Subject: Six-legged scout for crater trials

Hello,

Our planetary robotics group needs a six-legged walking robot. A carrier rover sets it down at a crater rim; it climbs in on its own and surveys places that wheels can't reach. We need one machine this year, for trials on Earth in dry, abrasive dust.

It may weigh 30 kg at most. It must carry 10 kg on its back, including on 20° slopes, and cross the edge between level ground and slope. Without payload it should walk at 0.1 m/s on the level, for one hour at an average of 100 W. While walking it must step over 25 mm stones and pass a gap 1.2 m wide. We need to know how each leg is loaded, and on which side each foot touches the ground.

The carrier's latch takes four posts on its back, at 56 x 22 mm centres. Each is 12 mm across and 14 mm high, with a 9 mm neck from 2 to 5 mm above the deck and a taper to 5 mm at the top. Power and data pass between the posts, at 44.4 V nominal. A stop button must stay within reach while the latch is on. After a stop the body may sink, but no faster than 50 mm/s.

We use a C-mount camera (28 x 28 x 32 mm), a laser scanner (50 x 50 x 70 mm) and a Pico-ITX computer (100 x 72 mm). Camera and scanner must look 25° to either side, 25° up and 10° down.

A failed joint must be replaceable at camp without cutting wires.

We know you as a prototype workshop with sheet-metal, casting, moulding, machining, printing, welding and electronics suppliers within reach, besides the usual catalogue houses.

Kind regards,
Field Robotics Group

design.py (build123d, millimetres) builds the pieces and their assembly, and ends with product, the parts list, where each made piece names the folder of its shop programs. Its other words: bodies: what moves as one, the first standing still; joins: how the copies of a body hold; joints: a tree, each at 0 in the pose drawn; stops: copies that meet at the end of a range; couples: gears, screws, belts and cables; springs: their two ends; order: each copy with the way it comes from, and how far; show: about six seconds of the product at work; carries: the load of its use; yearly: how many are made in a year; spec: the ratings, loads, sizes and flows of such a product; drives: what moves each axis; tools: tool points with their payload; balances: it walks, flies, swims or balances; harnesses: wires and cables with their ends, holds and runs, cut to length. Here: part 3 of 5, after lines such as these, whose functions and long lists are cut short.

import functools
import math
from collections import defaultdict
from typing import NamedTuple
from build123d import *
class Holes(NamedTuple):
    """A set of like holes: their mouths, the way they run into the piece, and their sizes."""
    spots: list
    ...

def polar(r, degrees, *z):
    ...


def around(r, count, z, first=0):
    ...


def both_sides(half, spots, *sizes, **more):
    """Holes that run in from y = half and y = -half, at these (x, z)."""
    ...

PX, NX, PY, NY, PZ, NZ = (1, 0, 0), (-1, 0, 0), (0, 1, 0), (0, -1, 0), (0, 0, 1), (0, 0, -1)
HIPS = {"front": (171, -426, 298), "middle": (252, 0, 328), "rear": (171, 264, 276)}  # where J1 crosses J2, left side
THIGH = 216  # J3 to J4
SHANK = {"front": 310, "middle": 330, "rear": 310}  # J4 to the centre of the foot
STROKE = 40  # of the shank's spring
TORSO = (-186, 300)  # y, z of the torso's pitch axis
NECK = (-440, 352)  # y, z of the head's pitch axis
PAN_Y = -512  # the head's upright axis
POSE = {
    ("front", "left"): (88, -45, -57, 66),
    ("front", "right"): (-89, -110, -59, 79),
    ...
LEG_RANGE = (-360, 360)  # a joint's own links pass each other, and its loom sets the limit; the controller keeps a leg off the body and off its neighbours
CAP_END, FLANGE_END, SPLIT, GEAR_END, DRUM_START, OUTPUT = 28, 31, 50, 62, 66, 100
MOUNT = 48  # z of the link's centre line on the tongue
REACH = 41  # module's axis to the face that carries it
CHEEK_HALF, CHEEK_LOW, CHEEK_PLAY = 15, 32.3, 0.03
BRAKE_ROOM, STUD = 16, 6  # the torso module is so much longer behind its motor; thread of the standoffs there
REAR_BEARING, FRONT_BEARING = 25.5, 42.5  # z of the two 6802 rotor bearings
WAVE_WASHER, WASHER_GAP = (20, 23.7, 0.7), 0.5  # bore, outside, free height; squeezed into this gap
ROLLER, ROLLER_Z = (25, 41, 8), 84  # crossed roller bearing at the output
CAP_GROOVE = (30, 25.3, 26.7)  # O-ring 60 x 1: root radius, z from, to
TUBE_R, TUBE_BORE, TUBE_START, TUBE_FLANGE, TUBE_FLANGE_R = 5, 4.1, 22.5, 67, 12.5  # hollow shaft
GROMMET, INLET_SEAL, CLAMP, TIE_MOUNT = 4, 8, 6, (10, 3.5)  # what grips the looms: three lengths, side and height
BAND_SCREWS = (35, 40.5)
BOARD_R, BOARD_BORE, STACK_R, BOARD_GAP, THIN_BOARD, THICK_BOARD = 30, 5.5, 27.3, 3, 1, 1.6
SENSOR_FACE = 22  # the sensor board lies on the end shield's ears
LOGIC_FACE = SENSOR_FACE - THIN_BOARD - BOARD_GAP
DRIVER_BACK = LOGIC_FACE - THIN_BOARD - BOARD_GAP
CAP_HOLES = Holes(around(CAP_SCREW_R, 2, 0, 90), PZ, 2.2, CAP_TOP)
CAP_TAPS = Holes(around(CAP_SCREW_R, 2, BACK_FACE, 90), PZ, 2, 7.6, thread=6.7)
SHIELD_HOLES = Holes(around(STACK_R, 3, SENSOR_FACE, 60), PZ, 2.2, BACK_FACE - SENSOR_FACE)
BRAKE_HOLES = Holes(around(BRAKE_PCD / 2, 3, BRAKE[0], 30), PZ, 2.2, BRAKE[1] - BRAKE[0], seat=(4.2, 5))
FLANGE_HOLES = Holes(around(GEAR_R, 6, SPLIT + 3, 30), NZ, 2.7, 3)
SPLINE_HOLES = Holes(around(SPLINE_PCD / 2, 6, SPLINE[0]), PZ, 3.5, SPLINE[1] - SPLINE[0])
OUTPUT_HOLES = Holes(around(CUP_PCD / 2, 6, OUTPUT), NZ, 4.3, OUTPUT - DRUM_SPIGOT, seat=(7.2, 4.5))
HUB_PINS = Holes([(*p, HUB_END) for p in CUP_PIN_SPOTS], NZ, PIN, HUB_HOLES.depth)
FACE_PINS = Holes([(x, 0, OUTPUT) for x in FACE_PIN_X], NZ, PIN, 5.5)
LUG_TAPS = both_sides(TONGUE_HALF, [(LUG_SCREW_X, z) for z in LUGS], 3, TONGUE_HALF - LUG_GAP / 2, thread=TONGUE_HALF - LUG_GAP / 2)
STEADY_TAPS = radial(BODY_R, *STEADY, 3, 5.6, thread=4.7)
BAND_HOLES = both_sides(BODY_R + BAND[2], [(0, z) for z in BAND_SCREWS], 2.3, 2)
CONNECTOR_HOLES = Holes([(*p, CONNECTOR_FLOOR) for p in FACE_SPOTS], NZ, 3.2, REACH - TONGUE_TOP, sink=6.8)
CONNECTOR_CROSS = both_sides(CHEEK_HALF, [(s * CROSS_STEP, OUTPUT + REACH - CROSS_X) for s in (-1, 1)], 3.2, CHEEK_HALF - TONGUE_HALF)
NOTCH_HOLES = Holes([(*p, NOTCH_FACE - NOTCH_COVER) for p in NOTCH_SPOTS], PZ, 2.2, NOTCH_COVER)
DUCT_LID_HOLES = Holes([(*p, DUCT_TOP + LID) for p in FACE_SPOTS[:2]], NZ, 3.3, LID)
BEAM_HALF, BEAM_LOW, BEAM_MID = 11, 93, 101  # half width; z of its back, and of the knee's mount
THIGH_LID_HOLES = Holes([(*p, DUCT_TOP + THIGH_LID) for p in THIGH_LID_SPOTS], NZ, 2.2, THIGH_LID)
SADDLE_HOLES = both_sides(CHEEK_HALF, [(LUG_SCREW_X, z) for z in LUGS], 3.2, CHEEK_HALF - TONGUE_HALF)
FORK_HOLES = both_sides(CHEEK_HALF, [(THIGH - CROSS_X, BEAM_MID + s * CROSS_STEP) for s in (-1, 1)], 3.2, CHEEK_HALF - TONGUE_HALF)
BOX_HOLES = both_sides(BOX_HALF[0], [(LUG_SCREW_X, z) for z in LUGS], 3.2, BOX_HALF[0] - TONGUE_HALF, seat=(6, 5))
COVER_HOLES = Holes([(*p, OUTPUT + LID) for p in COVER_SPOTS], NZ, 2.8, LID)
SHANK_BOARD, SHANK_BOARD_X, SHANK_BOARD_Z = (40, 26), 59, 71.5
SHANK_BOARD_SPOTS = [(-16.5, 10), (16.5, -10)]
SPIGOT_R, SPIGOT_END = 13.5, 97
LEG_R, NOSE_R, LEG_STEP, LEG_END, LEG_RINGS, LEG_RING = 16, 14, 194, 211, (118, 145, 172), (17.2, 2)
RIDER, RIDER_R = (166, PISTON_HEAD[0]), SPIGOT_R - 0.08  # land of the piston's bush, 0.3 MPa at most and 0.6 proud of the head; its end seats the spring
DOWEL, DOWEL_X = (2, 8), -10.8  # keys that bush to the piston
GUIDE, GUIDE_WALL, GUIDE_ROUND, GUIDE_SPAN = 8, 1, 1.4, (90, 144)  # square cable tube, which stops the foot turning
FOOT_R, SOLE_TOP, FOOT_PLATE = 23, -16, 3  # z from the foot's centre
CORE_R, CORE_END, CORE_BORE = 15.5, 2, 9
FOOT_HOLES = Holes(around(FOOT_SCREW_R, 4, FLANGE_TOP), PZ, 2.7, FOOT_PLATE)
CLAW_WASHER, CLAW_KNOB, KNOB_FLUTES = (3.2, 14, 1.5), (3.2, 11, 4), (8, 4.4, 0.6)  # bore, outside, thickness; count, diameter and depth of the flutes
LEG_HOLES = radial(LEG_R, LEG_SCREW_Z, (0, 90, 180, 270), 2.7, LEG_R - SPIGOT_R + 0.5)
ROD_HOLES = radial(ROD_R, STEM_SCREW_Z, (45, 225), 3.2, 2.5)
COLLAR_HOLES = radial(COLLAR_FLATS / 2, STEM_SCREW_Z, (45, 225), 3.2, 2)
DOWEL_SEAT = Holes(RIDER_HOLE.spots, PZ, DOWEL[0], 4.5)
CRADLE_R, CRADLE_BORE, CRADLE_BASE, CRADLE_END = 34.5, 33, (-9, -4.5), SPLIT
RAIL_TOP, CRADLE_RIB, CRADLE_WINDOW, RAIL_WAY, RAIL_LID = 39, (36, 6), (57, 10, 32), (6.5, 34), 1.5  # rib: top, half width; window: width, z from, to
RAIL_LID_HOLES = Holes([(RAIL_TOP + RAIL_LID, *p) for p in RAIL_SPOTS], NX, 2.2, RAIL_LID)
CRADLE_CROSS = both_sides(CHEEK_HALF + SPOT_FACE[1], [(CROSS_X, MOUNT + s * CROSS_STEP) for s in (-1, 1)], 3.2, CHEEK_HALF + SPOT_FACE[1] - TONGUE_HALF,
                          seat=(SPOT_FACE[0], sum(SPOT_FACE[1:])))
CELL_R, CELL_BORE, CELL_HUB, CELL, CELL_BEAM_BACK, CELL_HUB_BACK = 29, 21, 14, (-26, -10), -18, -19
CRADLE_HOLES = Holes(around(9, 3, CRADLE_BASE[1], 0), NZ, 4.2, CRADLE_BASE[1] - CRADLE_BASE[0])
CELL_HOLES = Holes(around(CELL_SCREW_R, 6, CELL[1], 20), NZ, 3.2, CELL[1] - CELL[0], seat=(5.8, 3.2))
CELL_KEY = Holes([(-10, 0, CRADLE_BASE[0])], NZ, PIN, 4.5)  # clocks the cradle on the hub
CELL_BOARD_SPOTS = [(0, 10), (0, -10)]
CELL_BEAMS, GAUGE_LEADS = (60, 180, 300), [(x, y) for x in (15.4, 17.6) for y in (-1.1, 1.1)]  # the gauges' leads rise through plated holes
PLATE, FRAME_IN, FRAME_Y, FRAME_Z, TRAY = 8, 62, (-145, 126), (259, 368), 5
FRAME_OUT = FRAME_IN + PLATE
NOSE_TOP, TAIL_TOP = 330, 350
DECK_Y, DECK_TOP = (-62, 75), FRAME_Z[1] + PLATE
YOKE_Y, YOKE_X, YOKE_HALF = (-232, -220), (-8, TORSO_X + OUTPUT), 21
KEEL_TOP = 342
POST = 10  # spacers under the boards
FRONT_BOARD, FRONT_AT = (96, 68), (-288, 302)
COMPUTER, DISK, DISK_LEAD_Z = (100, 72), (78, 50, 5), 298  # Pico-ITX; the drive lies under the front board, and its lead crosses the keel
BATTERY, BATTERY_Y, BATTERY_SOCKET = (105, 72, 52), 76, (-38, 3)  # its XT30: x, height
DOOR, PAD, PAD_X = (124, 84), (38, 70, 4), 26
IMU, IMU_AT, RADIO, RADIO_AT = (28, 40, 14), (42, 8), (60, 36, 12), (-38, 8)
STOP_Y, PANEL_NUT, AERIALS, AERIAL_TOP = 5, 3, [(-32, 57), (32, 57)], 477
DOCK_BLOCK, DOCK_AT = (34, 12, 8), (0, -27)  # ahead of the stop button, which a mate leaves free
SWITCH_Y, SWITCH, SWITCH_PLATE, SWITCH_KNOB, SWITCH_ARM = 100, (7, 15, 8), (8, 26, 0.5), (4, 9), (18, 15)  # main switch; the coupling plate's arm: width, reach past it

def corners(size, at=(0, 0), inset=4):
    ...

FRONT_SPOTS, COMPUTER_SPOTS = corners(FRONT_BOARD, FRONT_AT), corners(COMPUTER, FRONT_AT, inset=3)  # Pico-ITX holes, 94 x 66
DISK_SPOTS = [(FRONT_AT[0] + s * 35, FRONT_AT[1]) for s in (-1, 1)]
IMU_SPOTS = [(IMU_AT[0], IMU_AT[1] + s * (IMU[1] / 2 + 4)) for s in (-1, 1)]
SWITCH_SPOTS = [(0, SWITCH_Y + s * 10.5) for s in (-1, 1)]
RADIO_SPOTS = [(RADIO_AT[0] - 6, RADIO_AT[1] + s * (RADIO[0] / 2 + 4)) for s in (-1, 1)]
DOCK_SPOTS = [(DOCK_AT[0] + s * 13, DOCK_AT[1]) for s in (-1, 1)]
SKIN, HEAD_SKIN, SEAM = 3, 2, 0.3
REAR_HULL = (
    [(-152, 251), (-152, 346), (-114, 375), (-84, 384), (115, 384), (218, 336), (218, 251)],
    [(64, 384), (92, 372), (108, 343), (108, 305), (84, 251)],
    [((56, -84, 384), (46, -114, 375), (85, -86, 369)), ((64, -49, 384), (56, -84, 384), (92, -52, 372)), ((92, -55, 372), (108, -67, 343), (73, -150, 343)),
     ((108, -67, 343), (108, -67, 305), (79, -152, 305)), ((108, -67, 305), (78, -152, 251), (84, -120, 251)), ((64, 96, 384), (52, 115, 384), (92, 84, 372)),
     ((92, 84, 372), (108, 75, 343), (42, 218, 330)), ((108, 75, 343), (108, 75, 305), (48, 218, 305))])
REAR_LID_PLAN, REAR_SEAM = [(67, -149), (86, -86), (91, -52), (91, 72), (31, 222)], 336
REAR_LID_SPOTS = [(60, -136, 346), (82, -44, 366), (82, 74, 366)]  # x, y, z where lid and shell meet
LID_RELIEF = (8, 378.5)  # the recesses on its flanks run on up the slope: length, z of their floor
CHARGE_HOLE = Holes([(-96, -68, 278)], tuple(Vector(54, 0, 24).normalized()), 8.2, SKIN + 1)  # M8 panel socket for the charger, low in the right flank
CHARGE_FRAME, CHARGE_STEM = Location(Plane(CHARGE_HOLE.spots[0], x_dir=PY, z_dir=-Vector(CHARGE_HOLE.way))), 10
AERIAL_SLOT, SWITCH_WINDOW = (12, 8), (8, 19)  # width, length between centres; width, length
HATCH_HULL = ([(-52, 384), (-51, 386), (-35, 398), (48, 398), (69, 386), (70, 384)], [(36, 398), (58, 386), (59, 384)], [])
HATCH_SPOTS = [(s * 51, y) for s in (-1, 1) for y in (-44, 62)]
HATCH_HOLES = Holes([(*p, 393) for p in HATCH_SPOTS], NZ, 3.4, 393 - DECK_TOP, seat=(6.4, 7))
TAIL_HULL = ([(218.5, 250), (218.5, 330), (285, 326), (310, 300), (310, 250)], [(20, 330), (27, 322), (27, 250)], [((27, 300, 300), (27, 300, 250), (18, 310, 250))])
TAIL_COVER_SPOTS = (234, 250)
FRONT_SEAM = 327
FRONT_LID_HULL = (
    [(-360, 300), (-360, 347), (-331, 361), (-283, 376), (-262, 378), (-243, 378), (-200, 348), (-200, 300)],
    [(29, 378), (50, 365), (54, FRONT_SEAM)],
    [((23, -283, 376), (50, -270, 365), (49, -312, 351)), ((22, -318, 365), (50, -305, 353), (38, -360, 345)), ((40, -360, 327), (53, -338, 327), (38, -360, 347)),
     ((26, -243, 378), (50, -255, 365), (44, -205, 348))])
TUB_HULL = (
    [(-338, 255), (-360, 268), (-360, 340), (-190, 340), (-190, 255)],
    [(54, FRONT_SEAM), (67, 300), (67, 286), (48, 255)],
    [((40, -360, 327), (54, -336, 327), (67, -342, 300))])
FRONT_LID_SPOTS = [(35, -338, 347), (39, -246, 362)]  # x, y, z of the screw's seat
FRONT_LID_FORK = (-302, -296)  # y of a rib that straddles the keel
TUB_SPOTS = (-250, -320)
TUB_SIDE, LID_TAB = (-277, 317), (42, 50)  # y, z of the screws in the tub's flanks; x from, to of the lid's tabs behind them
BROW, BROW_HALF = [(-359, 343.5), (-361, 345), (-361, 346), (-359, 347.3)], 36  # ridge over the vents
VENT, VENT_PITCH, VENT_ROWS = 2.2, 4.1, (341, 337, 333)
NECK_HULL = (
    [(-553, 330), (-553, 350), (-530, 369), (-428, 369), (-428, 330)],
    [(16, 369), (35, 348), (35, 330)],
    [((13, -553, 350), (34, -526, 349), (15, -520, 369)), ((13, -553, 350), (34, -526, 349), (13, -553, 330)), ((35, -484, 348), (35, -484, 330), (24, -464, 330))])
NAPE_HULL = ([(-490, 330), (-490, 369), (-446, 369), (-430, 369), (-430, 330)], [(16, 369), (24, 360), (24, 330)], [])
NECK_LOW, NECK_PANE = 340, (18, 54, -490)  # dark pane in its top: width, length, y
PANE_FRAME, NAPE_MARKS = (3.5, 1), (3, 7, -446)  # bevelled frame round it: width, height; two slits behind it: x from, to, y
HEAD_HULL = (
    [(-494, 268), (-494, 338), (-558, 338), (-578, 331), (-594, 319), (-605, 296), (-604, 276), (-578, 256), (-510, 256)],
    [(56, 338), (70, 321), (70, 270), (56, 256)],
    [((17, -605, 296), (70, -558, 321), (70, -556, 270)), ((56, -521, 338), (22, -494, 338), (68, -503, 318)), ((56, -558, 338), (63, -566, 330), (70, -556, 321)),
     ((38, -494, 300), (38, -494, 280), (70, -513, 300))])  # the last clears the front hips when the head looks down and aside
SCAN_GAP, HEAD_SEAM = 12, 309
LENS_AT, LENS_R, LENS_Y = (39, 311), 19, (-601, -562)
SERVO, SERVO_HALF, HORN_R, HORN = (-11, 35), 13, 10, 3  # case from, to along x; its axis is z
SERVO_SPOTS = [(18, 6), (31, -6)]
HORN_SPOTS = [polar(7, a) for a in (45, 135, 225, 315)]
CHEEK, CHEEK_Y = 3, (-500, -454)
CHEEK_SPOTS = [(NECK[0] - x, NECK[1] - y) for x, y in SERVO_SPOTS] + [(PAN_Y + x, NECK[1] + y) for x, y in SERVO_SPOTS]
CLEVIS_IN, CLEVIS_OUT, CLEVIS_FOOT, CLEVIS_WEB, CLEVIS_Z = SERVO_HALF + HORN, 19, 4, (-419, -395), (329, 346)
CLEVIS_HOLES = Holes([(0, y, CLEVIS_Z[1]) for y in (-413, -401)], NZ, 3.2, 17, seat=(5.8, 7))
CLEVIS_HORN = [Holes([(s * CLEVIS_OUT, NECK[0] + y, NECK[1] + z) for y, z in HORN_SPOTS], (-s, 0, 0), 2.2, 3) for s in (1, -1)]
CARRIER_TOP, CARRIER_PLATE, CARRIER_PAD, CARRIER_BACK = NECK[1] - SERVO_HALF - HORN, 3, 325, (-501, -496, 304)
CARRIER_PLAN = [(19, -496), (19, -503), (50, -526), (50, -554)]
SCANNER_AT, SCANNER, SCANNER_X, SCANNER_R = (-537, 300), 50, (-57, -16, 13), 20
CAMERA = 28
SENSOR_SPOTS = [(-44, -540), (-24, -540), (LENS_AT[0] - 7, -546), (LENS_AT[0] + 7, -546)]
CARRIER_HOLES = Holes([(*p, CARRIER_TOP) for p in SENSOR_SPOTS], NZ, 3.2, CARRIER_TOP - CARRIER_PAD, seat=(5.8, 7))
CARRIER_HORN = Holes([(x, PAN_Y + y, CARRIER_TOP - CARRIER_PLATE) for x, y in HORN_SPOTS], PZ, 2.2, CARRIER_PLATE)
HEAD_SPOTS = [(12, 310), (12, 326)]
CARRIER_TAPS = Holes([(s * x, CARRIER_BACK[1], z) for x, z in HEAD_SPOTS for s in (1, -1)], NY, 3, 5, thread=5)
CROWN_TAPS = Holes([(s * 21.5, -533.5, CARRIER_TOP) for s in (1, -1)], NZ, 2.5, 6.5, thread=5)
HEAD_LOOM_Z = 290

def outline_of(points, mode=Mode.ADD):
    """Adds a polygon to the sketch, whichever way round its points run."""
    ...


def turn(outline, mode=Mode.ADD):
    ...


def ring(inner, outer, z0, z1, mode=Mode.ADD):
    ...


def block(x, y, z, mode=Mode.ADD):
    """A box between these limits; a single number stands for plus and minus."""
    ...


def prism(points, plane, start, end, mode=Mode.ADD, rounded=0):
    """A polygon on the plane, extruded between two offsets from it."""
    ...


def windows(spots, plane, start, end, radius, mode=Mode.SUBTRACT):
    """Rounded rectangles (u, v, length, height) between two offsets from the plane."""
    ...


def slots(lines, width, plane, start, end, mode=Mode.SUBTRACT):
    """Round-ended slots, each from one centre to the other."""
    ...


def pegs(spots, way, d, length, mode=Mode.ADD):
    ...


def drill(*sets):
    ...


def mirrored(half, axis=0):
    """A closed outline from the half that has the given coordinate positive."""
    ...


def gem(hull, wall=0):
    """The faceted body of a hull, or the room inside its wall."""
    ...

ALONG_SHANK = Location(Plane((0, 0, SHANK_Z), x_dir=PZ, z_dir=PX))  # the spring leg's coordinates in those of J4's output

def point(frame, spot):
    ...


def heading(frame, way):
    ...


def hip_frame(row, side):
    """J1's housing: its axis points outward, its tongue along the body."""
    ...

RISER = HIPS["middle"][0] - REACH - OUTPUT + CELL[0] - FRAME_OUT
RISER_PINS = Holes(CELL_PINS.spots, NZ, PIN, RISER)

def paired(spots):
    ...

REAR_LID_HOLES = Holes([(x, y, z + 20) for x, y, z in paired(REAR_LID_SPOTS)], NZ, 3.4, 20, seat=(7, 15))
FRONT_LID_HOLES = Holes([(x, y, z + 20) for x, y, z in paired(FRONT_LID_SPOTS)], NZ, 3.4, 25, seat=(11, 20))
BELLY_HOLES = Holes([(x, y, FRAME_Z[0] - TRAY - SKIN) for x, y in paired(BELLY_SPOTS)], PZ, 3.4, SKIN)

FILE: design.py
TUB_HOLES = Holes([(0, y, 255) for y in TUB_SPOTS], PZ, 3.4, SKIN)
TUB_SIDE_HOLES = [Holes([(s * (LID_TAB[1] + 12), *TUB_SIDE)], (-s, 0, 0), 3.4, 12, seat=(6.4, 5.5)) for s in (1, -1)]
TAB_INSERTS = [Holes([(s * LID_TAB[1], *TUB_SIDE)], (-s, 0, 0), 4, LID_TAB[1] - LID_TAB[0]) for s in (1, -1)]
TUB_INSERTS = Holes([(x, y, z - 5) for x, y, z in paired(FRONT_LID_SPOTS)], NZ, 4, 7)
SHELL_INSERTS = {s: Holes([(s * x, y, z) for x, y, z in REAR_LID_SPOTS], NZ, 4, 7) for s in (1, -1)}
TAIL_COVER_HOLES = Holes([(0, y, 330) for y in TAIL_COVER_SPOTS], NZ, 3.4, 20, seat=(6.4, 16))
HEAD_HOLES = Holes([(x, CARRIER_BACK[1] + HEAD_SKIN, z) for x, z in paired(HEAD_SPOTS)], NY, 3.4, HEAD_SKIN)
CROWN_HOLES = Holes([(x, y, z + HEAD_SKIN) for x, y, z in CROWN_TAPS.spots], NZ, 2.9, HEAD_SKIN)
NECK_HOLES = [Holes([(s * 24, -462, 353)], (-s, 0, 0), 2.8, 24 - SERVO_HALF - CHEEK, seat=(5.2, 4.5)) for s in (1, -1)]


def make_rear_lid():
    length, floor = LID_RELIEF
    reliefs = [((s * (x - length), y), (s * x, y)) for x, y, _ in REAR_LID_SPOTS[1:] for s in (1, -1)]
    with BuildPart() as lid:
        add(gem(REAR_HULL))
        add(gem(REAR_HULL, SKIN), mode=Mode.SUBTRACT)
        pegs(paired(REAR_LID_SPOTS), PZ, 11, 20)
        slots(reliefs, 10, Plane.XY, floor - 2, floor + 5, Mode.ADD)
        pegs([(*p, DECK_TOP) for p in HATCH_SPOTS], PZ, 9, 7)
        add(gem(REAR_HULL), mode=Mode.INTERSECT)
        prism(mirrored(REAR_LID_PLAN), Plane.XY, REAR_SEAM + SEAM, 400, Mode.INTERSECT)
        windows([(0, 8, 84, 112)], Plane.XY, DECK_TOP, 400, 6)  # the coupling lies open when the hatch is off
        windows([(0, SWITCH_Y, *SWITCH_WINDOW)], Plane.XY, DECK_TOP, 400, 1)
        slots(reliefs, 6, Plane.XY, floor, 400)
        drill(REAR_LID_HOLES, HATCH_HOLES)
    return lid.part


@functools.cache
def make_left_shell():
    _, hip_y, hip_z = HIPS["middle"]
    base = HIPS["middle"][0] - REACH - OUTPUT + CRADLE_BASE[0]
    with BuildPart() as shell:
        add(gem(REAR_HULL))
        add(gem(REAR_HULL, SKIN), mode=Mode.SUBTRACT)
        with BuildSketch(Plane.XY.offset(REAR_SEAM)):
            outline_of(mirrored(REAR_LID_PLAN))
            offset(amount=SEAM, kind=Kind.INTERSECTION)
        extrude(amount=70, mode=Mode.SUBTRACT)
        for x, y, z in REAR_LID_SPOTS:  # ledges for the lid's screws
            pegs([(x, y, z)], NZ, 10, 8)
            block((x, x + 30), (y - 5.5, y + 5.5), (z - 8, z - 4))
        add(gem(REAR_HULL), mode=Mode.INTERSECT)
        block((SEAM / 2, 120), 300, (200, 400), Mode.INTERSECT)
        block((base - 4, 120), (hip_y, hip_y + RAIL_TOP + 5), (hip_z - CHEEK_HALF - 1.5, hip_z + CHEEK_HALF + 1.5), Mode.SUBTRACT)
        pegs([(85, hip_y, hip_z)], PX, 2 * CELL_R + 3, 30, Mode.SUBTRACT)
        pegs([(base - 1, hip_y, hip_z)], PX, 2 * CRADLE_RIB[0] + 4, 30, Mode.SUBTRACT)
        block(FRAME_OUT + 1, (-160, FRAME_Y[0]), (262, NOSE_TOP + 4), Mode.SUBTRACT)  # torso drive
        block(20, (200, 230), (258, 324), Mode.SUBTRACT)  # tail keel and looms
        windows([(0, BATTERY_Y, DOOR[0] + 1, DOOR[1] + 1)], Plane.XY, 240, FRAME_Z[0], 4.5)
        drill(SHELL_INSERTS[1], BELLY_HOLES)
    return shell.part


def make_right_shell():
    with BuildPart() as shell:
        add(make_left_shell())
        mirror(about=Plane.YZ, mode=Mode.REPLACE)
        drill(CHARGE_HOLE)
    return shell.part


def make_hatch():
    with BuildPart() as hatch:
        add(gem(HATCH_HULL))
        add(gem(HATCH_HULL).moved(Pos(0, 0, -SKIN)), mode=Mode.SUBTRACT)
        pegs([(*p, 384) for p in HATCH_SPOTS], PZ, 10, 8)
        add(gem(HATCH_HULL), mode=Mode.INTERSECT)
        pegs([(0, STOP_Y, 384)], PZ, 26, 20, Mode.SUBTRACT)
        slots([[(x + s * AERIAL_SLOT[1] / 2, y) for s in (-1, 1)] for x, y in AERIALS], AERIAL_SLOT[0], Plane.XY, 384, 400)
        drill(HATCH_HOLES)
    return hatch.part


def make_tail_cover():
    """Hood over the rear force sensors"""
    _, y, z = HIPS["rear"]
    with BuildPart() as cover:
        add(gem(TAIL_HULL))
        add(gem(TAIL_HULL, SKIN), mode=Mode.SUBTRACT)
        pegs([(0, spot, 310) for spot in TAIL_COVER_SPOTS], PZ, 10, 17)
        block(24, (200, 299), (240, 260), Mode.SUBTRACT)
        block(20, (200, 225), (240, 322), Mode.SUBTRACT)
        for s in (-1, 1):  # the cradles stand out of its sides
            prism([(y + u, z + v) for u, v in ((-47, -40), (-47, 16), (-15, 38), (15, 38), (36, 16), (36, -40))], Plane.YZ, s * 20, s * 30, Mode.SUBTRACT)
        drill(TAIL_COVER_HOLES)
    return cover.part


def make_front_lid():
    with BuildPart() as lid:
        add(gem(FRONT_LID_HULL))
        add(gem(FRONT_LID_HULL, SKIN), mode=Mode.SUBTRACT)
        pegs([(x, y, z - 5) for x, y, z in paired(FRONT_LID_SPOTS)], PZ, FRONT_LID_HOLES.seat[0] + 4, 25)
        block(12, FRONT_LID_FORK, (KEEL_TOP - 6, 380))
        block(PLATE / 2 + 0.2, FRONT_LID_FORK, (FRONT_SEAM, KEEL_TOP + 0.2), Mode.SUBTRACT)
        add(gem(FRONT_LID_HULL), mode=Mode.INTERSECT)
        block(80, (-400, -150), (FRONT_SEAM + SEAM, 400), Mode.INTERSECT)
        prism(BROW, Plane.YZ, -BROW_HALF, BROW_HALF)
        y, z = TUB_SIDE
        for s in (-1, 1):
            block((s * LID_TAB[0], s * LID_TAB[1]), (y - 5, y + 5), (z - 5, FRONT_SEAM + 8))
            block((s * LID_TAB[0], s * (LID_TAB[1] + 2)), (y - 5, y + 5), (FRONT_SEAM + SEAM, FRONT_SEAM + 8))
        pegs([(-80, *TORSO)], PX, 84, 160, Mode.SUBTRACT)
        vents = [((k - 5.5 + row % 2 / 2) * VENT_PITCH, -361, z) for row, z in enumerate(VENT_ROWS) for k in range(12 - row % 2)]
        drill(Holes(vents, PY, VENT, 6), FRONT_LID_HOLES, *TAB_INSERTS)
    return lid.part


def make_front_tub():
    posts = TUB_INSERTS.spots
    with BuildPart() as tub:
        add(gem(TUB_HULL))
        add(gem(TUB_HULL, SKIN), mode=Mode.SUBTRACT)
        for x, y, _ in posts:
            block((x, 2 * x), (y - 4, y + 4), (FRONT_SEAM - 10, FRONT_SEAM))
        for s in (-1, 1):
            pegs([(s * (LID_TAB[1] + 0.1), *TUB_SIDE)], (s, 0, 0), 10, 12)
        add(gem(TUB_HULL), mode=Mode.INTERSECT)
        prism([(-400, 200), (YOKE_Y[1], 200), (YOKE_Y[1], 296), (YOKE_Y[0] - 1, 309), (YOKE_Y[0] - 1, FRONT_SEAM), (-400, FRONT_SEAM)], Plane.YZ, -80, 80, Mode.INTERSECT)
        for post in posts:
            pegs([post], NZ, 9, post[2] - FRONT_SEAM + 10)
        block(PLATE / 2 + 0.5, (-370, -330), (258, 340), Mode.SUBTRACT)  # keel
        block(16, (-370, -352), (275, 340), Mode.SUBTRACT)  # looms of legs and head
        slots([((x, -310), (x, -260)) for x in (-36, -28, -20)], 3, Plane.XY, 250, 260)  # air inlet under the computer
        drill(TUB_INSERTS, TUB_HOLES, *TUB_SIDE_HOLES)
    return tub.part


def make_neck_cover():
    width, length, y = NECK_PANE
    with BuildPart() as cover:
        add([gem(NECK_HULL), gem(NAPE_HULL)])
        add([gem(NECK_HULL, HEAD_SKIN), gem(NAPE_HULL, HEAD_SKIN)], mode=Mode.SUBTRACT)
        prism([(-560, NECK_LOW), (-475, NECK_LOW), (-462, 345), (-440, 345), (-433, 352), (-433, 380), (-560, 380)], Plane.YZ, -40, 40, Mode.INTERSECT)
        for s, holes in zip((1, -1), NECK_HOLES):
            pegs([(s * (SERVO_HALF + CHEEK), *holes.spots[0][1:])], (s, 0, 0), 8, 6.5)
            block((s * 9.5, s * 12.5), (-519, -436), (NECK[1] + SERVO_HALF, 367.5))  # ribs that rest on both servos
        rim, high = PANE_FRAME
        windows([(0, y, width + 2 * rim, length + 2 * rim)], Plane.XY, 368, 369 + high, 4, Mode.ADD)
        chamfer(cover.edges().group_by(Axis.Z)[-1], 0.9 * high)
        slots([[(s * x, NAPE_MARKS[2]) for x in NAPE_MARKS[:2]] for s in (-1, 1)], 1.5, Plane.XY, 366, 370)
        windows([(0, y, width + 0.4, length + 0.4)], Plane.XY, 368, 370, 2.2)
        windows([(0, y, width - 4, length - 4)], Plane.XY, 366, 370, 1)
        drill(*NECK_HOLES)
    return cover.part


def make_neck_pane():
    width, length, y = NECK_PANE
    with BuildPart() as pane:
        windows([(0, y, width, length)], Plane.XY, 368, 369, 2, Mode.ADD)
    return pane.part


def head_shell(s):
    with BuildPart() as shell:
        add(gem(HEAD_HULL))
        block(80, (-620, -480), (HEAD_SEAM - 0.4, HEAD_SEAM + 0.4), Mode.SUBTRACT)
        add(gem(HEAD_HULL, 0.6))
        add(gem(HEAD_HULL, HEAD_SKIN), mode=Mode.SUBTRACT)
        block((s * SEAM / 2, s * 80), (-620, -480), (240, 350), Mode.INTERSECT)
        block(SCAN_GAP / 2, (-620, PAN_Y), (240, 350), Mode.SUBTRACT)
        pegs([(0, PAN_Y, CARRIER_TOP - 1)], PZ, 2 * HORN_R + 3, 10, Mode.SUBTRACT)
        pegs([(0, -490, HEAD_LOOM_Z)], NY, 12, 10, Mode.SUBTRACT)
        if s > 0:
            pegs([(LENS_AT[0], LENS_Y[1], LENS_AT[1])], NY, 2 * LENS_R + 4, 60, Mode.SUBTRACT)
        drill(HEAD_HOLES, CROWN_HOLES)
    return shell.part


def make_left_head_shell():
    return head_shell(1)


def make_right_head_shell():
    return head_shell(-1)


# ---- Neck and head

def make_neck_clevis():
    y, z = NECK
    with BuildPart() as clevis:
        with BuildSketch(Plane.YZ) as side:
            with Locations(NECK):
                Circle(HORN_R)
            outline_of([(y, z - HORN_R), (CLEVIS_WEB[1], z - HORN_R), (CLEVIS_WEB[1], CLEVIS_Z[1]), (CLEVIS_WEB[0], CLEVIS_Z[1]), (y + 7, z + 7.1)])
            fillet([v for v in side.vertices() if abs(v.X - CLEVIS_WEB[0]) < 0.01], 5.5)
        extrude(amount=CLEVIS_OUT, both=True)
        block(CLEVIS_IN, (y - 20, CLEVIS_WEB[0]), (320, 380), Mode.SUBTRACT)
        block(CLEVIS_FOOT, CLEVIS_WEB, CLEVIS_Z)
        drill(CLEVIS_HOLES, *CLEVIS_HORN)
    return clevis.part


CHEEK_HOLES = [Holes([(s * (SERVO_HALF + CHEEK), *p) for p in CHEEK_SPOTS], (-s, 0, 0), 2.2, CHEEK) for s in (1, -1)]
CHEEK_TAP = Holes([(SERVO_HALF + CHEEK, *NECK_HOLES[0].spots[0][1:])], NX, 2.5, CHEEK, thread=CHEEK)


def make_neck_cheek():
    with BuildPart() as cheek:
        windows([(sum(CHEEK_Y) / 2, NECK[1], CHEEK_Y[1] - CHEEK_Y[0], 24)], Plane.YZ, SERVO_HALF, SERVO_HALF + CHEEK, 2, Mode.ADD)
        drill(CHEEK_HOLES[0], CHEEK_TAP)
    return cheek.part


def make_head_carrier():
    front, back, low = CARRIER_BACK
    with BuildPart() as carrier:
        with BuildSketch(Plane.XY.offset(CARRIER_TOP)) as plan:
            outline_of(mirrored(CARRIER_PLAN))
            fillet(plan.vertices().group_by(Axis.Y)[-2], 6.5)
        extrude(amount=-CARRIER_PLATE)
        for s in (-1, 1):
            block((s * 18, s * CARRIER_PLAN[-1][0]), (CARRIER_PLAN[-1][1], -530), (CARRIER_PAD, CARRIER_TOP))
        block(CARRIER_PLAN[0][0], (front, back), (low, CARRIER_TOP))
        drill(CARRIER_HOLES, CARRIER_HORN, CARRIER_TAPS, CROWN_TAPS)
    return carrier.part


# ---- Bought units

SERVO_TAPS = [Holes([(x, y, s * SERVO_HALF) for x, y in SERVO_SPOTS], (0, 0, -s), 2, 5.8, thread=5.8) for s in (1, -1)]
SERVO_TAPS += both_sides(SERVO_HALF, [(x, -z) for x, z in SERVO_SPOTS], 2, 5.8, thread=5.8)
HORN_TAPS = [Holes([(*p, s * (SERVO_HALF + HORN)) for p in HORN_SPOTS], (0, 0, -s), 2, 2.8, thread=2.8) for s in (1, -1)]
SCANNER_TAPS = Holes([(*p, CARRIER_PAD) for p in SENSOR_SPOTS[:2]], NZ, 3, 7, thread=7)
CAMERA_TAPS = Holes([(*p, CARRIER_PAD) for p in SENSOR_SPOTS[2:]], NZ, 3, 7, thread=7)
IMU_HOLES = Holes([(*p, FRAME_Z[1] - 3) for p in IMU_SPOTS], PZ, 3.2, 3)
RADIO_HOLES = Holes([(*p, FRAME_Z[1] - 3) for p in RADIO_SPOTS], PZ, 3.2, 3)
DOCK_HOLES = Holes([(*p, DECK_TOP + DOCK_BLOCK[2]) for p in DOCK_SPOTS], NZ, 3.2, DOCK_BLOCK[2], seat=(5.8, 4))
SWITCH_HOLES = Holes([(*p, DECK_TOP + SWITCH_PLATE[2]) for p in SWITCH_SPOTS], NZ, 2.2, SWITCH_PLATE[2])
DISK_HOLES = Holes([(PLATE / 2 + DISK[2], *p) for p in DISK_SPOTS], NX, 3.2, DISK[2], seat=(5.8, 2))
COMPUTER_HOLES = Holes([(-PLATE / 2 - POST - THICK_BOARD, *p) for p in COMPUTER_SPOTS], PX, 3.2, THICK_BOARD)


def make_servo_case():
    with BuildPart() as case:
        windows([(sum(SERVO) / 2, 0, SERVO[1] - SERVO[0], 2 * SERVO_HALF)], Plane.XY, -SERVO_HALF, SERVO_HALF, 3, Mode.ADD)
        ring(0, 3.05, -SERVO_HALF, SERVO_HALF, Mode.SUBTRACT)
        drill(*SERVO_TAPS)
    return case.part


def make_servo_horn(idler=False):
    with BuildPart() as horn:
        ring(0, 3, -SERVO_HALF - 0.2 * idler, SERVO_HALF + HORN)
        for s, taps in zip((1, -1)[:1 + idler], HORN_TAPS):
            ring(0, HORN_R, s * (SERVO_HALF + 0.1), s * (SERVO_HALF + HORN))
            drill(taps)
    return horn.part


def make_scanner():
    y, z = SCANNER_AT
    with BuildPart() as scanner:
        windows([(y, z, SCANNER, SCANNER)], Plane.YZ, *SCANNER_X[:2], 4, Mode.ADD)
        pegs([(SCANNER_X[1], y, z)], PX, 2 * SCANNER_R, SCANNER_X[2] - SCANNER_X[1])
        drill(SCANNER_TAPS)
    return scanner.part


LENS_FRAME = Location(Plane((LENS_AT[0], LENS_Y[1], LENS_AT[1]), x_dir=PX, z_dir=NY))
LENS_LENGTH = LENS_Y[1] - LENS_Y[0]


def make_camera():
    with BuildPart() as camera:
        windows([(*LENS_AT, CAMERA, CAMERA)], Plane.XZ, -LENS_Y[1] - 32, -LENS_Y[1], 2, Mode.ADD)
        pegs([(LENS_AT[0], LENS_Y[1], LENS_AT[1])], PY, 25.4, 5, Mode.SUBTRACT)  # C-mount, 1"-32
        drill(CAMERA_TAPS)
    return camera.part


def make_lens_barrel():
    with BuildPart() as barrel:
        turn([(0, -4), (12.7, -4), (12.7, 0), (15, 0), (15, LENS_LENGTH - 14), (LENS_R, LENS_LENGTH - 11), (LENS_R, LENS_LENGTH, 1),
              *[(16 - k, LENS_LENGTH - k - step) for k in range(3) for step in (0, 1)], (13, LENS_LENGTH - 3), (13, LENS_LENGTH - 6), (0, LENS_LENGTH - 6)])
    return barrel.part


def make_lens_glass():
    with BuildPart() as glass:
        with Locations((0, 0, LENS_LENGTH - 22)):
            Sphere(22)
        ring(0, 13, LENS_LENGTH - 6, LENS_LENGTH + 1, Mode.INTERSECT)
    return glass.part


def make_computer():
    face = -PLATE / 2 - POST
    y, z = FRONT_AT
    with BuildPart() as computer:
        windows([(y, z, *COMPUTER)], Plane.YZ, face - THICK_BOARD, face, 2, Mode.ADD)
        block((face - 5, face), (y - 28, y + 28), (z - 22, z + 22))
        for k in range(-4, 5):  # heat sink
            block((face - 16, face), (y + 6 * k - 1, y + 6 * k + 1), (z - 22, z + 22))
        block((face - 6, face), (y - 47, y - 41), (z - 24, z + 24))  # sockets
        block((face - 6, face), (y + 41, y + 47), (z - 24, z + 24))
        drill(COMPUTER_HOLES)
    return computer.part


def make_disk():
    with BuildPart() as disk:
        windows([(*FRONT_AT, *DISK[:2])], Plane.YZ, PLATE / 2, PLATE / 2 + DISK[2], 2, Mode.ADD)
        drill(DISK_HOLES)
    return disk.part


def make_battery():
    with BuildPart() as pack:
        block(BATTERY[0] / 2, BATTERY[1] / 2, (0, BATTERY[2]))
        chamfer(pack.edges(), 2)
        windows([(BATTERY_SOCKET[0], 0, 5.5, 10.5)], Plane.XY, BATTERY[2], BATTERY[2] + BATTERY_SOCKET[1], 1, Mode.ADD)
    return pack.part


def hung_unit(at, size, holes):
    """A boxed unit with two lugs, under the coupling plate."""
    with BuildPart() as unit:
        windows([(*at, *size[:2])], Plane.XY, FRAME_Z[1] - size[2], FRAME_Z[1], 2, Mode.ADD)
        slots([[p[:2] for p in holes.spots]], 9, Plane.XY, FRAME_Z[1] - holes.depth, FRAME_Z[1], Mode.ADD)
        drill(holes)
    return unit.part


def make_inertial_unit():
    return hung_unit(IMU_AT, IMU, IMU_HOLES)


def make_radio():
    return hung_unit(RADIO_AT, (RADIO[1], RADIO[0], RADIO[2]), RADIO_HOLES)


def make_dock_contacts():
    with BuildPart() as contacts:
        windows([(*DOCK_AT, *DOCK_BLOCK[:2])], Plane.XY, DECK_TOP, DECK_TOP + DOCK_BLOCK[2], 2, Mode.ADD)
        pegs([(DOCK_AT[0] + x, DOCK_AT[1], DECK_TOP + DOCK_BLOCK[2]) for x in (-6, -2, 2, 6)], PZ, 2, 3)
        drill(DOCK_HOLES)
    return contacts.part


def make_stop_button():
    with BuildPart() as button:
        turn([(0, -30), (7.5, -30), (7.5, -14), (8, -14), (8, 0), (10, 0), (10, 5), (6, 5), (6, 10), (11.5, 10), (11.5, 18, 2), (0, 18)])
    return button.part


def make_panel_nut(d, corner):
    with BuildPart() as nut:
        prism([polar(corner, 60 * k) for k in range(6)], Plane.XY, 0, PANEL_NUT)
        ring(0, d / 2, 0, PANEL_NUT, Mode.SUBTRACT)
    return nut.part


def make_charging_socket():
    with BuildPart() as inlet:
        turn([(0, -CHARGE_STEM), (4, -CHARGE_STEM), (4, 0), (6, 0), (6, 2), (5, 2), (5, 7, 0.8), (0, 7)])  # with its dust cap on
    return inlet.part


def make_main_switch():
    side, height = SWITCH_KNOB
    with BuildPart() as switch:
        windows([(0, SWITCH_Y, *SWITCH[:2])], Plane.XY, DECK_TOP - SWITCH[2], DECK_TOP, 0.5, Mode.ADD)
        windows([(0, SWITCH_Y, *SWITCH_PLATE[:2])], Plane.XY, DECK_TOP, DECK_TOP + SWITCH_PLATE[2], 1, Mode.ADD)
        windows([(0, SWITCH_Y + side / 2, side, side)], Plane.XY, DECK_TOP, DECK_TOP + height, 0.5, Mode.ADD)
        drill(SWITCH_HOLES)
    return switch.part


def make_aerial():
    with BuildPart() as aerial:
        turn([(0, -PLATE), (3, -PLATE), (3, 0), (5, 0), (5, 28), (4, 32), (3.3, AERIAL_TOP - DECK_TOP, 1.5), (0, AERIAL_TOP - DECK_TOP)])
    return aerial.part


def make_tie_mount():
    side, height = TIE_MOUNT
    with BuildPart() as mount:
        block(side / 2, side / 2, (0, 1))
        block(side / 2 - 1, 2, (0, height))
        block(1.6, side, (1, height - 1), Mode.SUBTRACT)
    return mount.part


def make_standoff():
    with BuildPart() as standoff:
        prism([polar(2.3, 60 * k + 30) for k in range(6)], Plane.XY, 0, BRAKE_ROOM)
        ring(0, 1, -STUD, 0)
        ring(0, 1, BRAKE_ROOM - 8, BRAKE_ROOM, Mode.SUBTRACT)
    return standoff.part


CAP_HEADS = {2: (3.8, 1.5), 2.5: (4.5, 2), 3: (5.5, 2.5), 4: (7, 3)}  # ISO 4762: head, key
BUTTON_HEADS = {2.5: (4.7, 1.4, 1.5), 3: (5.7, 1.65, 2)}  # ISO 7380: head, height, key


def screw(head, d, length, key):
    top = head[-1][1]
    with BuildPart() as bolt:
        turn([(0, -length), (d / 2, -length), *head, (0, top)])
        prism([polar(key / math.sqrt(3), 60 * k) for k in range(6)], Plane.XY, top - 0.4 * d, top, Mode.SUBTRACT)
    return bolt.part


def make_cap_screw(d, length):
    head, key = CAP_HEADS[d]
    return screw([(d / 2, 0), (head / 2, 0), (head / 2, d)], d, length, key)


def make_button_screw(d, length):
    head, high, key = BUTTON_HEADS[d]
    return screw([(d / 2, 0), (head / 2, 0), (head / 2, 0.3 * high), (0.25 * head, high)], d, length, key)


def make_sunk_screw(d, length):
    return screw([(d / 2, -0.62 * d), (1.12 * d, 0)], d, length, 2)


def make_insert():
    with BuildPart() as insert:
        ring(1.5, 2, -5, 0)
    return insert.part


# ---- Where each copy goes, on which body, and in which order

PLACES, BODIES = defaultdict(list), defaultdict(list, {"rear body": []})
JOINS, JOINTS, COUPLES, DRIVES, STOPS, SPRINGS, HARNESSES = [], [], [], [], [], [], []
TIES = {}
FLIP = Rot(180, 0, 0)
RATIO, LEG_JOINTS = 100, ("tilt", "swing", "lift", "knee")

class Bench:
    """Puts copies on a body in a frame of its own, and notes each step of the order."""

    def __init__(self, body, frame=Location(), steps=None):
        self.body, self.frame, self.steps = body, frame, [] if steps is None else steps

    def on(self, body=None, place=Location()):
        """The same order, for another body or frame."""
        return Bench(body or self.body, self.frame * place, self.steps)

    def aside(self, body=None, place=Location()):
        return Bench(body or self.body, self.frame * place)

    def at(self, *spot):
        return [round(v, 3) for v in point(self.frame, spot)]

    def way(self, way):
        return [round(v, 6) for v in heading(self.frame, way)]

    def copy(self, piece, place=Location(), body=None):
        PLACES[piece].append(self.frame * place)
        name = f"{piece}-{len(PLACES[piece])}"
        BODIES[body or self.body].append(name)
        return name

    def step(self, names, way=None, travel=40):
        self.steps.append({"put": names, **({"from": self.way(way), "travel": travel} if way else {})})
        return names

    def put(self, piece, way=None, travel=40, place=Location(), join=None):
        name, = self.step([self.copy(piece, place)], way, travel)
        if join:
            JOINS.append([name, *join])
        return name

    def several(self, piece, places, way, travel=40):
        return self.step([self.copy(piece, place) for place in places], way, travel)

    def screws(self, piece, *sets, travel=40):
        for holes in sets:
            out = -Vector(holes.way)
            names = self.several(piece, [Location(Plane(Vector(p) - out * holes.seat[1], z_dir=out)) for p in holes.spots], tuple(out), travel)
        return names

    def pins(self, piece, holes, into, deep):
        """Presses dowels in, until their tips lie so deep under the mouths of the holes."""
        way = Vector(holes.way)
        for pin in self.several(piece, [Location(Plane(Vector(p) + way * deep, z_dir=-way)) for p in holes.spots], tuple(-way)):
            JOINS.append([pin, into, "press"])

    def tie_mount(self, name, on, at, normal, along):
        """Sticks a mount on a face, and notes the place of the bundle that is tied to it."""
        place = Location(Plane(at, x_dir=along, z_dir=normal))
        TIES[name] = (self.put("Tie mount", normal, 12, place, (on, "glue")), self.on(place=place))

    def bearing(self, piece, place, inner_body, outer_body, way):
        return self.step([self.copy(f"{piece} inner ring", place, inner_body), self.copy(f"{piece} outer ring", place, outer_body)], way, 60)

    def fit(self, name, group, way, travel):
        self.steps.append({"group": name, "steps": group.steps})
        return self.step([f"@{name}"], way, travel)[0]


class Module:
    """A joint module, built aside as far as its open board stack."""

    def __init__(self, name, frame, fixed, moving, angle, span, longer=0):
        self.name, self.longer, spinning = name, longer, f"{name} rotor"
        self.case = case = Bench(fixed, frame)
        self.output = frame * Rot(0, 0, angle)
        out = case.on(moving, Rot(0, 0, angle))

        self.housing = case.put("Motor housing")
        stator, self.windings = case.step([case.copy("Stator stack"), case.copy("Stator windings")], NZ)
        JOINS.append([stator, self.housing, "glue"])
        rotor = case.aside(spinning)
        shaft = rotor.put("Torso rotor shaft" if longer else "Rotor shaft")
        magnets = rotor.put("Magnet rotor", PZ, join=(shaft, "glue"))
        for z, way in ((REAR_BEARING, NZ), (FRONT_BEARING, PZ)):
            JOINS.append([rotor.bearing("Rotor bearing", Pos(0, 0, z), spinning, fixed, way)[0], shaft, "press"])
        case.fit(spinning, rotor, NZ, 50)
        case.put("Wave washer", NZ, place=Pos(0, 0, REAR_BEARING - WAVE_WASHER[2]))
        case.put("End shield", NZ)
        cam = case.on(spinning).put("Wave generator", PZ, join=(shaft, "press"))

        gear = case.aside()
        barrel = gear.put("Gear housing")
        gear.put("Circular spline", NZ)
        gear.screws("Screw M3x10", SPLINE_HOLES)
        inner, outer = gear.bearing("Output bearing", Pos(0, 0, ROLLER_Z), moving, fixed, PZ)
        JOINS.append([outer, barrel, "glue"])
        gear.put("Lock ring", PZ)
        gear.put("Output seal", PZ)
        driven = gear.on(moving, Rot(0, 0, angle))
        driven.pins("Dowel pin 3x24", HUB_PINS, driven.put("Output hub", NZ, 60, join=(inner, "glue")), HUB_PINS.depth + 7)
        cup = driven.put("Flexspline", NZ)
        self.tube = driven.put("Torso hollow shaft" if longer else "Hollow shaft", NZ)
        case.fit(f"{name} gear", gear, PZ, 70)
        case.screws("Screw M2.5x8", FLANGE_HOLES, travel=60)
        self.drum = out.put("Output drum", PZ)
        out.screws("Screw M4x30", OUTPUT_HOLES)

        self.stack = stack = case.on(place=Pos(0, 0, -longer))
        if longer:
            self.brake, disc = case.step([case.copy("Brake body"), case.copy("Brake disc", body=spinning)], NZ)
            JOINS.append([disc, shaft, "glue"])
            case.screws("Screw M2x12", BRAKE_HOLES)
            case.several("Standoff", [Pos(p) * FLIP for p in SHIELD_HOLES.spots + CAP_TAPS.spots], NZ)
        out.put("Angle magnet", NZ, place=Pos(0, 0, TUBE_START - longer), join=(self.tube, "glue"))
        for piece, face in (("Sensor board", SENSOR_FACE), ("Logic board", LOGIC_FACE)):
            stack.put(piece, NZ, place=Pos(0, 0, face - THIN_BOARD))
            stack.several("Spacer 3", [Pos(p) for p in around(STACK_R, 3, face - THIN_BOARD - BOARD_GAP, 60)], NZ)
        self.board = stack.put("Driver board", NZ, place=Pos(0, 0, DRIVER_BACK) * FLIP)
        self.last = self.mounted = stack.screws("Screw M2x16", Holes(around(STACK_R, 3, DRIVER_BACK - THICK_BOARD, 60), PZ, 2.2, 0))[-1]

        axis = {"type": "hinge", "on": fixed, "at": case.at(0, 0, ROLLER_Z), "axis": case.way(PZ)}
        JOINTS.append({"name": name, "moves": moving, "range": list(span), **axis})
        JOINTS.append({"name": spinning, "moves": spinning, **axis})
        COUPLES.append({"follows": spinning, "drive": name, "ratio": -RATIO, "between": [cam, cup], "unit": True})
        # Rated is the gear's highest average torque, at 2.7 A; peak its repeatable one, at 7 A.
        DRIVES.append({"joint": name, "by": [stator, magnets], "rated": 11, "peak": 28, "speed": 216, "brake": bool(longer)})

    def close(self, bench):
        """O-ring and cap go on once both looms are plugged in."""
        Bench(self.case.body, self.case.frame, bench.steps).put("Cap O-ring", NZ, place=Pos(0, 0, sum(CAP_GROOVE[1:]) / 2))
        there = Bench(self.case.body, self.stack.frame, bench.steps)
        cap = there.aside()
        shell = cap.put("Torso cap" if self.longer else "Cap")
        cap.put("Lamp window", NY, 20, join=(shell, "glue"))
        there.fit(f"{self.name} cap", cap, NZ, 50)
        there.screws("Screw M2x30", CAP_HOLES)

    def seal_inlet(self, bench):
        """Once the incoming loom lies in the open channel. The seal is bedded in soft silicone, which also fills between the wires, and peels out for service."""
        self.seal = Bench(self.case.body, self.case.frame, bench.steps).put("Inlet seal", NZ, join=(self.housing, "glue"))

    def mount(self, bench, way=NX, travel=60):
        """Into a link's cheeks, with its open channel over the loom that comes out of the link. It comes off the same way, once that loom is unplugged."""
        there = Bench(self.case.body, self.case.frame, bench.steps)
        self.mounted = there.fit(f"{self.name} module", self.case, way, travel)
        self.seal_inlet(bench)
        lid = there.aside()
        lid.put("Feed plug", PZ, join=(lid.put("Notch cover"), "glue"))
        there.fit(f"{self.name} notch cover", lid, NZ, 20)
        there.screws("Screw M2x5", NOTCH_HOLES, travel=20)

    def dress(self):
        """The two ribbed strips on a module that stands in the open."""
        middle = Pos(0, 0, sum(BAND_SCREWS) / 2)
        self.case.put("Waist band", PY, 20)
        self.case.put("Waist band", NY, 20, middle * FLIP * middle.inverse())
        self.case.screws("Screw M2x4", *BAND_HOLES)


def across(output, sense):
    """The housing that a hip connector carries on an output face."""
    return output * Location(Plane((-sense * MOUNT, 0, OUTPUT + REACH), x_dir=NZ, z_dir=(sense, 0, 0)))


def leg_frames(row, side, angles):
    """The four housings of a leg, and its spring leg."""
    first = hip_frame(row, side)
    second = across(first * Rot(0, 0, angles[0]), -1)
    third = across(second * Rot(0, 0, angles[1]), 1)
    fourth = third * Rot(0, 0, angles[2]) * Pos(THIGH, 0, BEAM_MID - MOUNT) * Rot(0, 0, 180)
    return first, second, third, fourth, fourth * Rot(0, 0, angles[3]) * ALONG_SHANK


def foot_centre(row, side, angles):
    return Vector(point(leg_frames(row, side, angles)[-1], (0, 0, SHANK[row])))


def standing(row, side):
    """The leg's angles with its foot on the floor; the shank keeps its lean."""
    tilt, swing, lift, knee = POSE[row, side]

    def height(more):
        return foot_centre(row, side, (tilt, swing, lift + more, knee - more)).Z - FOOT_R

    more = 0
    for _ in range(5):
        more -= height(more) / (height(more + 1) - height(more))
    return tilt, swing, lift + more, knee - more


def fit_connector(face, on, sense):
    face.pins("Dowel pin 3x8", FACE_PINS, on, FACE_PINS.depth - 0.3)
    face.put("Hip connector", PZ, place=Rot(0, 0, 180 * (sense < 0)))
    face.screws("Countersunk screw M3x10", CONNECTOR_HOLES)


def build_shank(leg, row, shank):
    """Box, boards, spring leg and foot. Returns the board that ends the leg's loom."""
    box = shank.put("Shank box")
    stack = shank.on(place=Pos(SHANK_BOARD_X, 0, SHANK_BOARD_Z))
    for k, piece in enumerate(("Shank analogue board", "Shank logic board", "Shank supply board")):
        z = k * (THIN_BOARD + BOARD_GAP)
        if k:
            stack.several("Spacer 3", [Pos(*p, z - BOARD_GAP) for p in SHANK_BOARD_SPOTS], PZ)
        board = stack.put(piece, PZ, place=Pos(0, 0, z))
    stack.screws("Screw M2x14", Holes([(*p, z + THIN_BOARD) for p in SHANK_BOARD_SPOTS], NZ, 2.2, 0))

    down = shank.on(place=ALONG_SHANK)
    down.put("Grommet 6", PZ, place=Pos(0, 0, GUIDE_SPAN[0] - GROMMET - 1), join=(box, "glue"))
    tube = down.put("Cable tube", PZ, join=(box, "glue"))
    spring = down.put("Leg spring", PZ, 110, Pos(0, 0, SPIGOT_END))
    rod = down.aside(f"{leg} foot")
    piston = rod.put("Long piston" if row == "middle" else "Piston")
    rod.put("Dowel pin", NZ, place=Pos(DOWEL_X, 0, RIDER[1] + DOWEL_SEAT.depth - DOWEL[1]), join=(piston, "press"))
    bush = rod.put("Piston bush", NZ, join=(piston, "press"))
    eye = rod.put("Travel sensor", PX, join=(piston, "glue"))
    down.fit(f"{leg} piston", rod, PZ, 70)
    sleeve = down.aside()
    guide = sleeve.put("Guide bush", NZ, 130, join=(sleeve.put("Spring housing"), "snap"))
    down.fit(f"{leg} spring housing", sleeve, PZ, 240)
    down.screws("Button screw M2.5x8", *LEG_HOLES)

    end = down.on(rod.body, Pos(0, 0, SHANK[row]))
    if row == "front":
        end.put("Claw collar", PZ, 50)
    ankle = end.aside()
    ankle.put("Foot flange")
    core = ankle.put("Foot core", PZ)
    ankle.screws("Screw M2.5x8", FOOT_HOLES)
    end.fit(f"{leg} ankle", ankle, PZ, 30)
    if row == "front":
        for holes in COLLAR_HOLES:
            flat = end.on(place=Location(Plane(holes.spots[0], z_dir=-Vector(holes.way))))
            flat.put("Claw washer", PZ)
            flat.put("Claw knob", PZ, place=Pos(0, 0, CLAW_WASHER[2]))
            flat.put("Screw M3x12", PZ, place=Pos(0, 0, CLAW_WASHER[2] + CLAW_KNOB[2]))
    else:
        end.screws("Button screw M3x5", *ROD_HOLES)
    foot_board = end.put("Foot board", PZ, place=Pos(0, 0, CORE_END), join=(core, "glue"))
    JOINS.append([end.put("Front sole" if row == "front" else "Foot sole", PZ, join=(core, "glue")), foot_board, "glue"])

    JOINTS.append({"name": f"{leg} spring", "type": "slide", "on": shank.body, "moves": rod.body, "at": down.at(0, 0, LEG_END), "axis": down.way(NZ), "range": [0, STROKE]})
    STOPS.extend({"joint": f"{leg} spring", "at": at, "between": pair} for at, pair in ((0, [piston, guide]), (STROKE, [bush, box])))
    SPRINGS.append({"copy": spring, "from": [shank.body, down.at(0, 0, SPIGOT_END)], "to": [rod.body, down.at(0, 0, RIDER[0])]})
    wire_foot(leg, shank, down, end, board, foot_board, eye, tube)
    return board


def build_leg(row, side, body, cell):
    """Builds a leg aside, and slides it into its cradle on the force sensor."""
    leg, angles = f"{row} {side}", standing(row, side)
    frames = leg_frames(row, side, angles)
    hip = Bench(body.body, frames[0], body.steps)
    cradle = hip.put("Hip cradle", PZ)
    hip.screws("Screw M4x12", CRADLE_HOLES, travel=90)

    links = [body.body] + [f"{leg} {link}" for link in ("hip", "coxa", "thigh", "shank")]
    tilt, swing, lift, knee = modules = [Module(f"{leg} {joint}", frames[k], links[k], links[k + 1], angles[k], LEG_RANGE) for k, joint in enumerate(LEG_JOINTS)]
    chain = tilt.case
    tilt.seal_inlet(chain)
    thigh = Bench(links[3], lift.output, lift.case.steps)
    beam = thigh.put("Thigh", PX)
    thigh.screws("Screw M3x10", *SADDLE_HOLES)
    for near, far, link, sense in ((tilt, swing, links[1], -1), (swing, lift, links[2], 1)):
        Bench(link, near.output, near.case.steps).screws("Button screw M3x8", *LUG_TAPS, travel=20)  # keep grit out of the lugs that carry no link
        face = Bench(link, near.output, chain.steps)
        fit_connector(face, near.drum, sense)
        far.dress()
        far.mount(chain)
        face.screws("Screw M3x10", *CONNECTOR_CROSS)

    thigh.steps = chain.steps
    clamps = [thigh.put("Loom clamp", PZ, join=(thigh.put("Cable duct", PZ), "glue"))]
    knee.dress()
    knee.mount(chain)
    thigh.screws("Screw M3x10", *FORK_HOLES)

    shank = Bench(links[4], knee.output, chain.steps)
    lower = shank.aside()
    board = build_shank(leg, row, lower)
    end = socket(board, "J1", after=shank.fit(f"{leg} lower leg", lower, PX, 40))
    shank.screws("Screw M3x12", *BOX_HOLES)
    clamps.append(shank.put("Loom clamp", PZ, join=(shank.put("Cable duct", PZ), "glue")))
    wire_leg(modules, thigh, shank, beam, clamps, end)

    thigh.put("Thigh lid", PZ)
    thigh.screws("Screw M2x5", THIGH_LID_HOLES)
    thigh.put("Hip lid", PZ)
    thigh.screws("Button screw M3x16", DUCT_LID_HOLES)
    shank.put("Knee cover", PZ)
    shank.screws("Button screw M3x16", DUCT_LID_HOLES)
    shank.screws("Button screw M2.5x6", COVER_HOLES)
    for module in modules:
        module.close(chain)

    hip.fit(f"{leg} leg", chain, PZ, 90)
    hip.screws("Screw M3x10", *CRADLE_CROSS, travel=20)
    hip.screws("Screw M3x4", *STEADY_TAPS, travel=20)
    hip.steps.append({"put": [hip.copy("Rail lid")], "path": [hip.way((0, 0, 10)), hip.way((40, 0, 0))]})
    hip.screws("Screw M2x5", RAIL_LID_HOLES)
    wire_hip(row, side, tilt, cradle, cell)


def build_force_sensor(row, side, body):
    hip = Bench(body.body, hip_frame(row, side), body.steps)
    if row == "middle":
        hip.pins("Dowel pin 3x24", RISER_PINS, f"{side.title()} frame-1", RISER + 5)
        hip.put("Hip riser", PZ)
    elif side == "left":  # the same dowels stand out of both sides of a keel
        hip.pins("Dowel pin 3x16", RISER_PINS, "Front keel-1" if row == "front" else "Tail keel-1", PLATE + 4)
    sensor = hip.aside()
    cell = sensor.put("Force cell")
    sensor.pins("Dowel pin 3x8", CELL_KEY, cell, CELL_KEY.depth - 0.3)
    for gauge in sensor.several("Strain gauge", [Rot(0, 0, a) for a in CELL_BEAMS], NZ):
        JOINS.append([gauge, cell, "glue"])
    # The leads come 25 long. The board is threaded down over them, and they are soldered and trimmed on its open side.
    board = sensor.put("Force board", NZ, place=Pos(0, 0, CELL_HUB_BACK) * FLIP)
    sensor.screws("Screw M2x5", Holes([(*p, CELL_HUB_BACK - THIN_BOARD) for p in CELL_BOARD_SPOTS], PZ, 2.2, 0))
    hip.fit(f"{row} {side} force sensor", sensor, PZ, 40)
    hip.screws("Screw M3x35" if row == "middle" else "Screw M3x20", CELL_HOLES, travel=50)
    return board


def on_posts(bench, piece, size, place):
    """A board on four spacers."""
    there = bench.on(place=place)
    there.several("Spacer 10", [Pos(p) for p in corners(size)], PZ, 130)
    board = there.put(piece, PZ, 130, Pos(0, 0, POST))
    there.screws("Screw M3x16", Holes([(*p, POST + THICK_BOARD) for p in corners(size)], NZ, 3.2, 0), travel=130)
    return board


def with_inserts(bench, piece, way, travel, *sets):
    group = bench.aside()
    shell = group.put(piece)
    for holes in sets:
        JOINS.extend([insert, shell, "press"] for insert in group.screws("Insert M3", holes))  # knurled and melted in
    bench.fit(piece.lower(), group, way, travel)
    return group


def build_head(front):
    """Neck servo, head servo, scanner and camera."""
    neck = front.aside("neck")
    nod = Location(Plane((0, *NECK), x_dir=NY, z_dir=PX))
    pan = Location(Plane((0, PAN_Y, NECK[1]), x_dir=PY, z_dir=NZ))
    neck.put("Neck cheek")
    nod_servo = neck.step([neck.copy("Servo case", nod), neck.copy("Neck servo horn", nod, front.body)], NX)
    pan_servo = neck.step([neck.copy("Servo case", pan), neck.copy("Head servo horn", pan, "head")], NX)
    neck.put("Neck cheek", NX, place=Pos(-2 * SERVO_HALF - CHEEK, 0, 0))
    neck.screws("Screw M2x8", *CHEEK_HOLES)
    for s in (1, -1):
        neck.tie_mount(("neck", s), nod_servo[0], (s * 6.5, -456, NECK[1] - SERVO_HALF), NZ, PY)
    head = neck.on("head")
    head.put("Head carrier", NZ)
    head.screws("Screw M2x5", CARRIER_HORN)
    head.put("Laser scanner", NZ, 60)
    head.put("Camera", NZ, 60)
    head.screws("Screw M3x10", CARRIER_HOLES)
    fork = neck.on(front.body)
    clevis = fork.put("Neck clevis", PY)
    for s in (1, -1):
        fork.tie_mount(("clevis", s), clevis, (s * CLEVIS_FOOT, -401, 335.5), (s, 0, 0), PY)
    fork.screws("Screw M2x5", *CLEVIS_HORN)
    front.fit("head unit", neck, PZ, 110)
    front.screws("Screw M3x16", CLEVIS_HOLES)
    # The servos could turn further; the ranges end before the covers meet the front hips.
    JOINTS.append({"name": "head pitch", "type": "hinge", "on": front.body, "moves": "neck", "at": [0, *NECK], "axis": NX, "range": [-12, 30]})
    JOINTS.append({"name": "head pan", "type": "hinge", "on": "neck", "moves": "head", "at": [0, PAN_Y, NECK[1]], "axis": PZ, "range": [-30, 30]})
    DRIVES.extend({"joint": joint, "by": servo, "rated": 1, "peak": 2.5, "speed": 300} for joint, servo in (("head pitch", nod_servo[::-1]), ("head pan", pan_servo)))
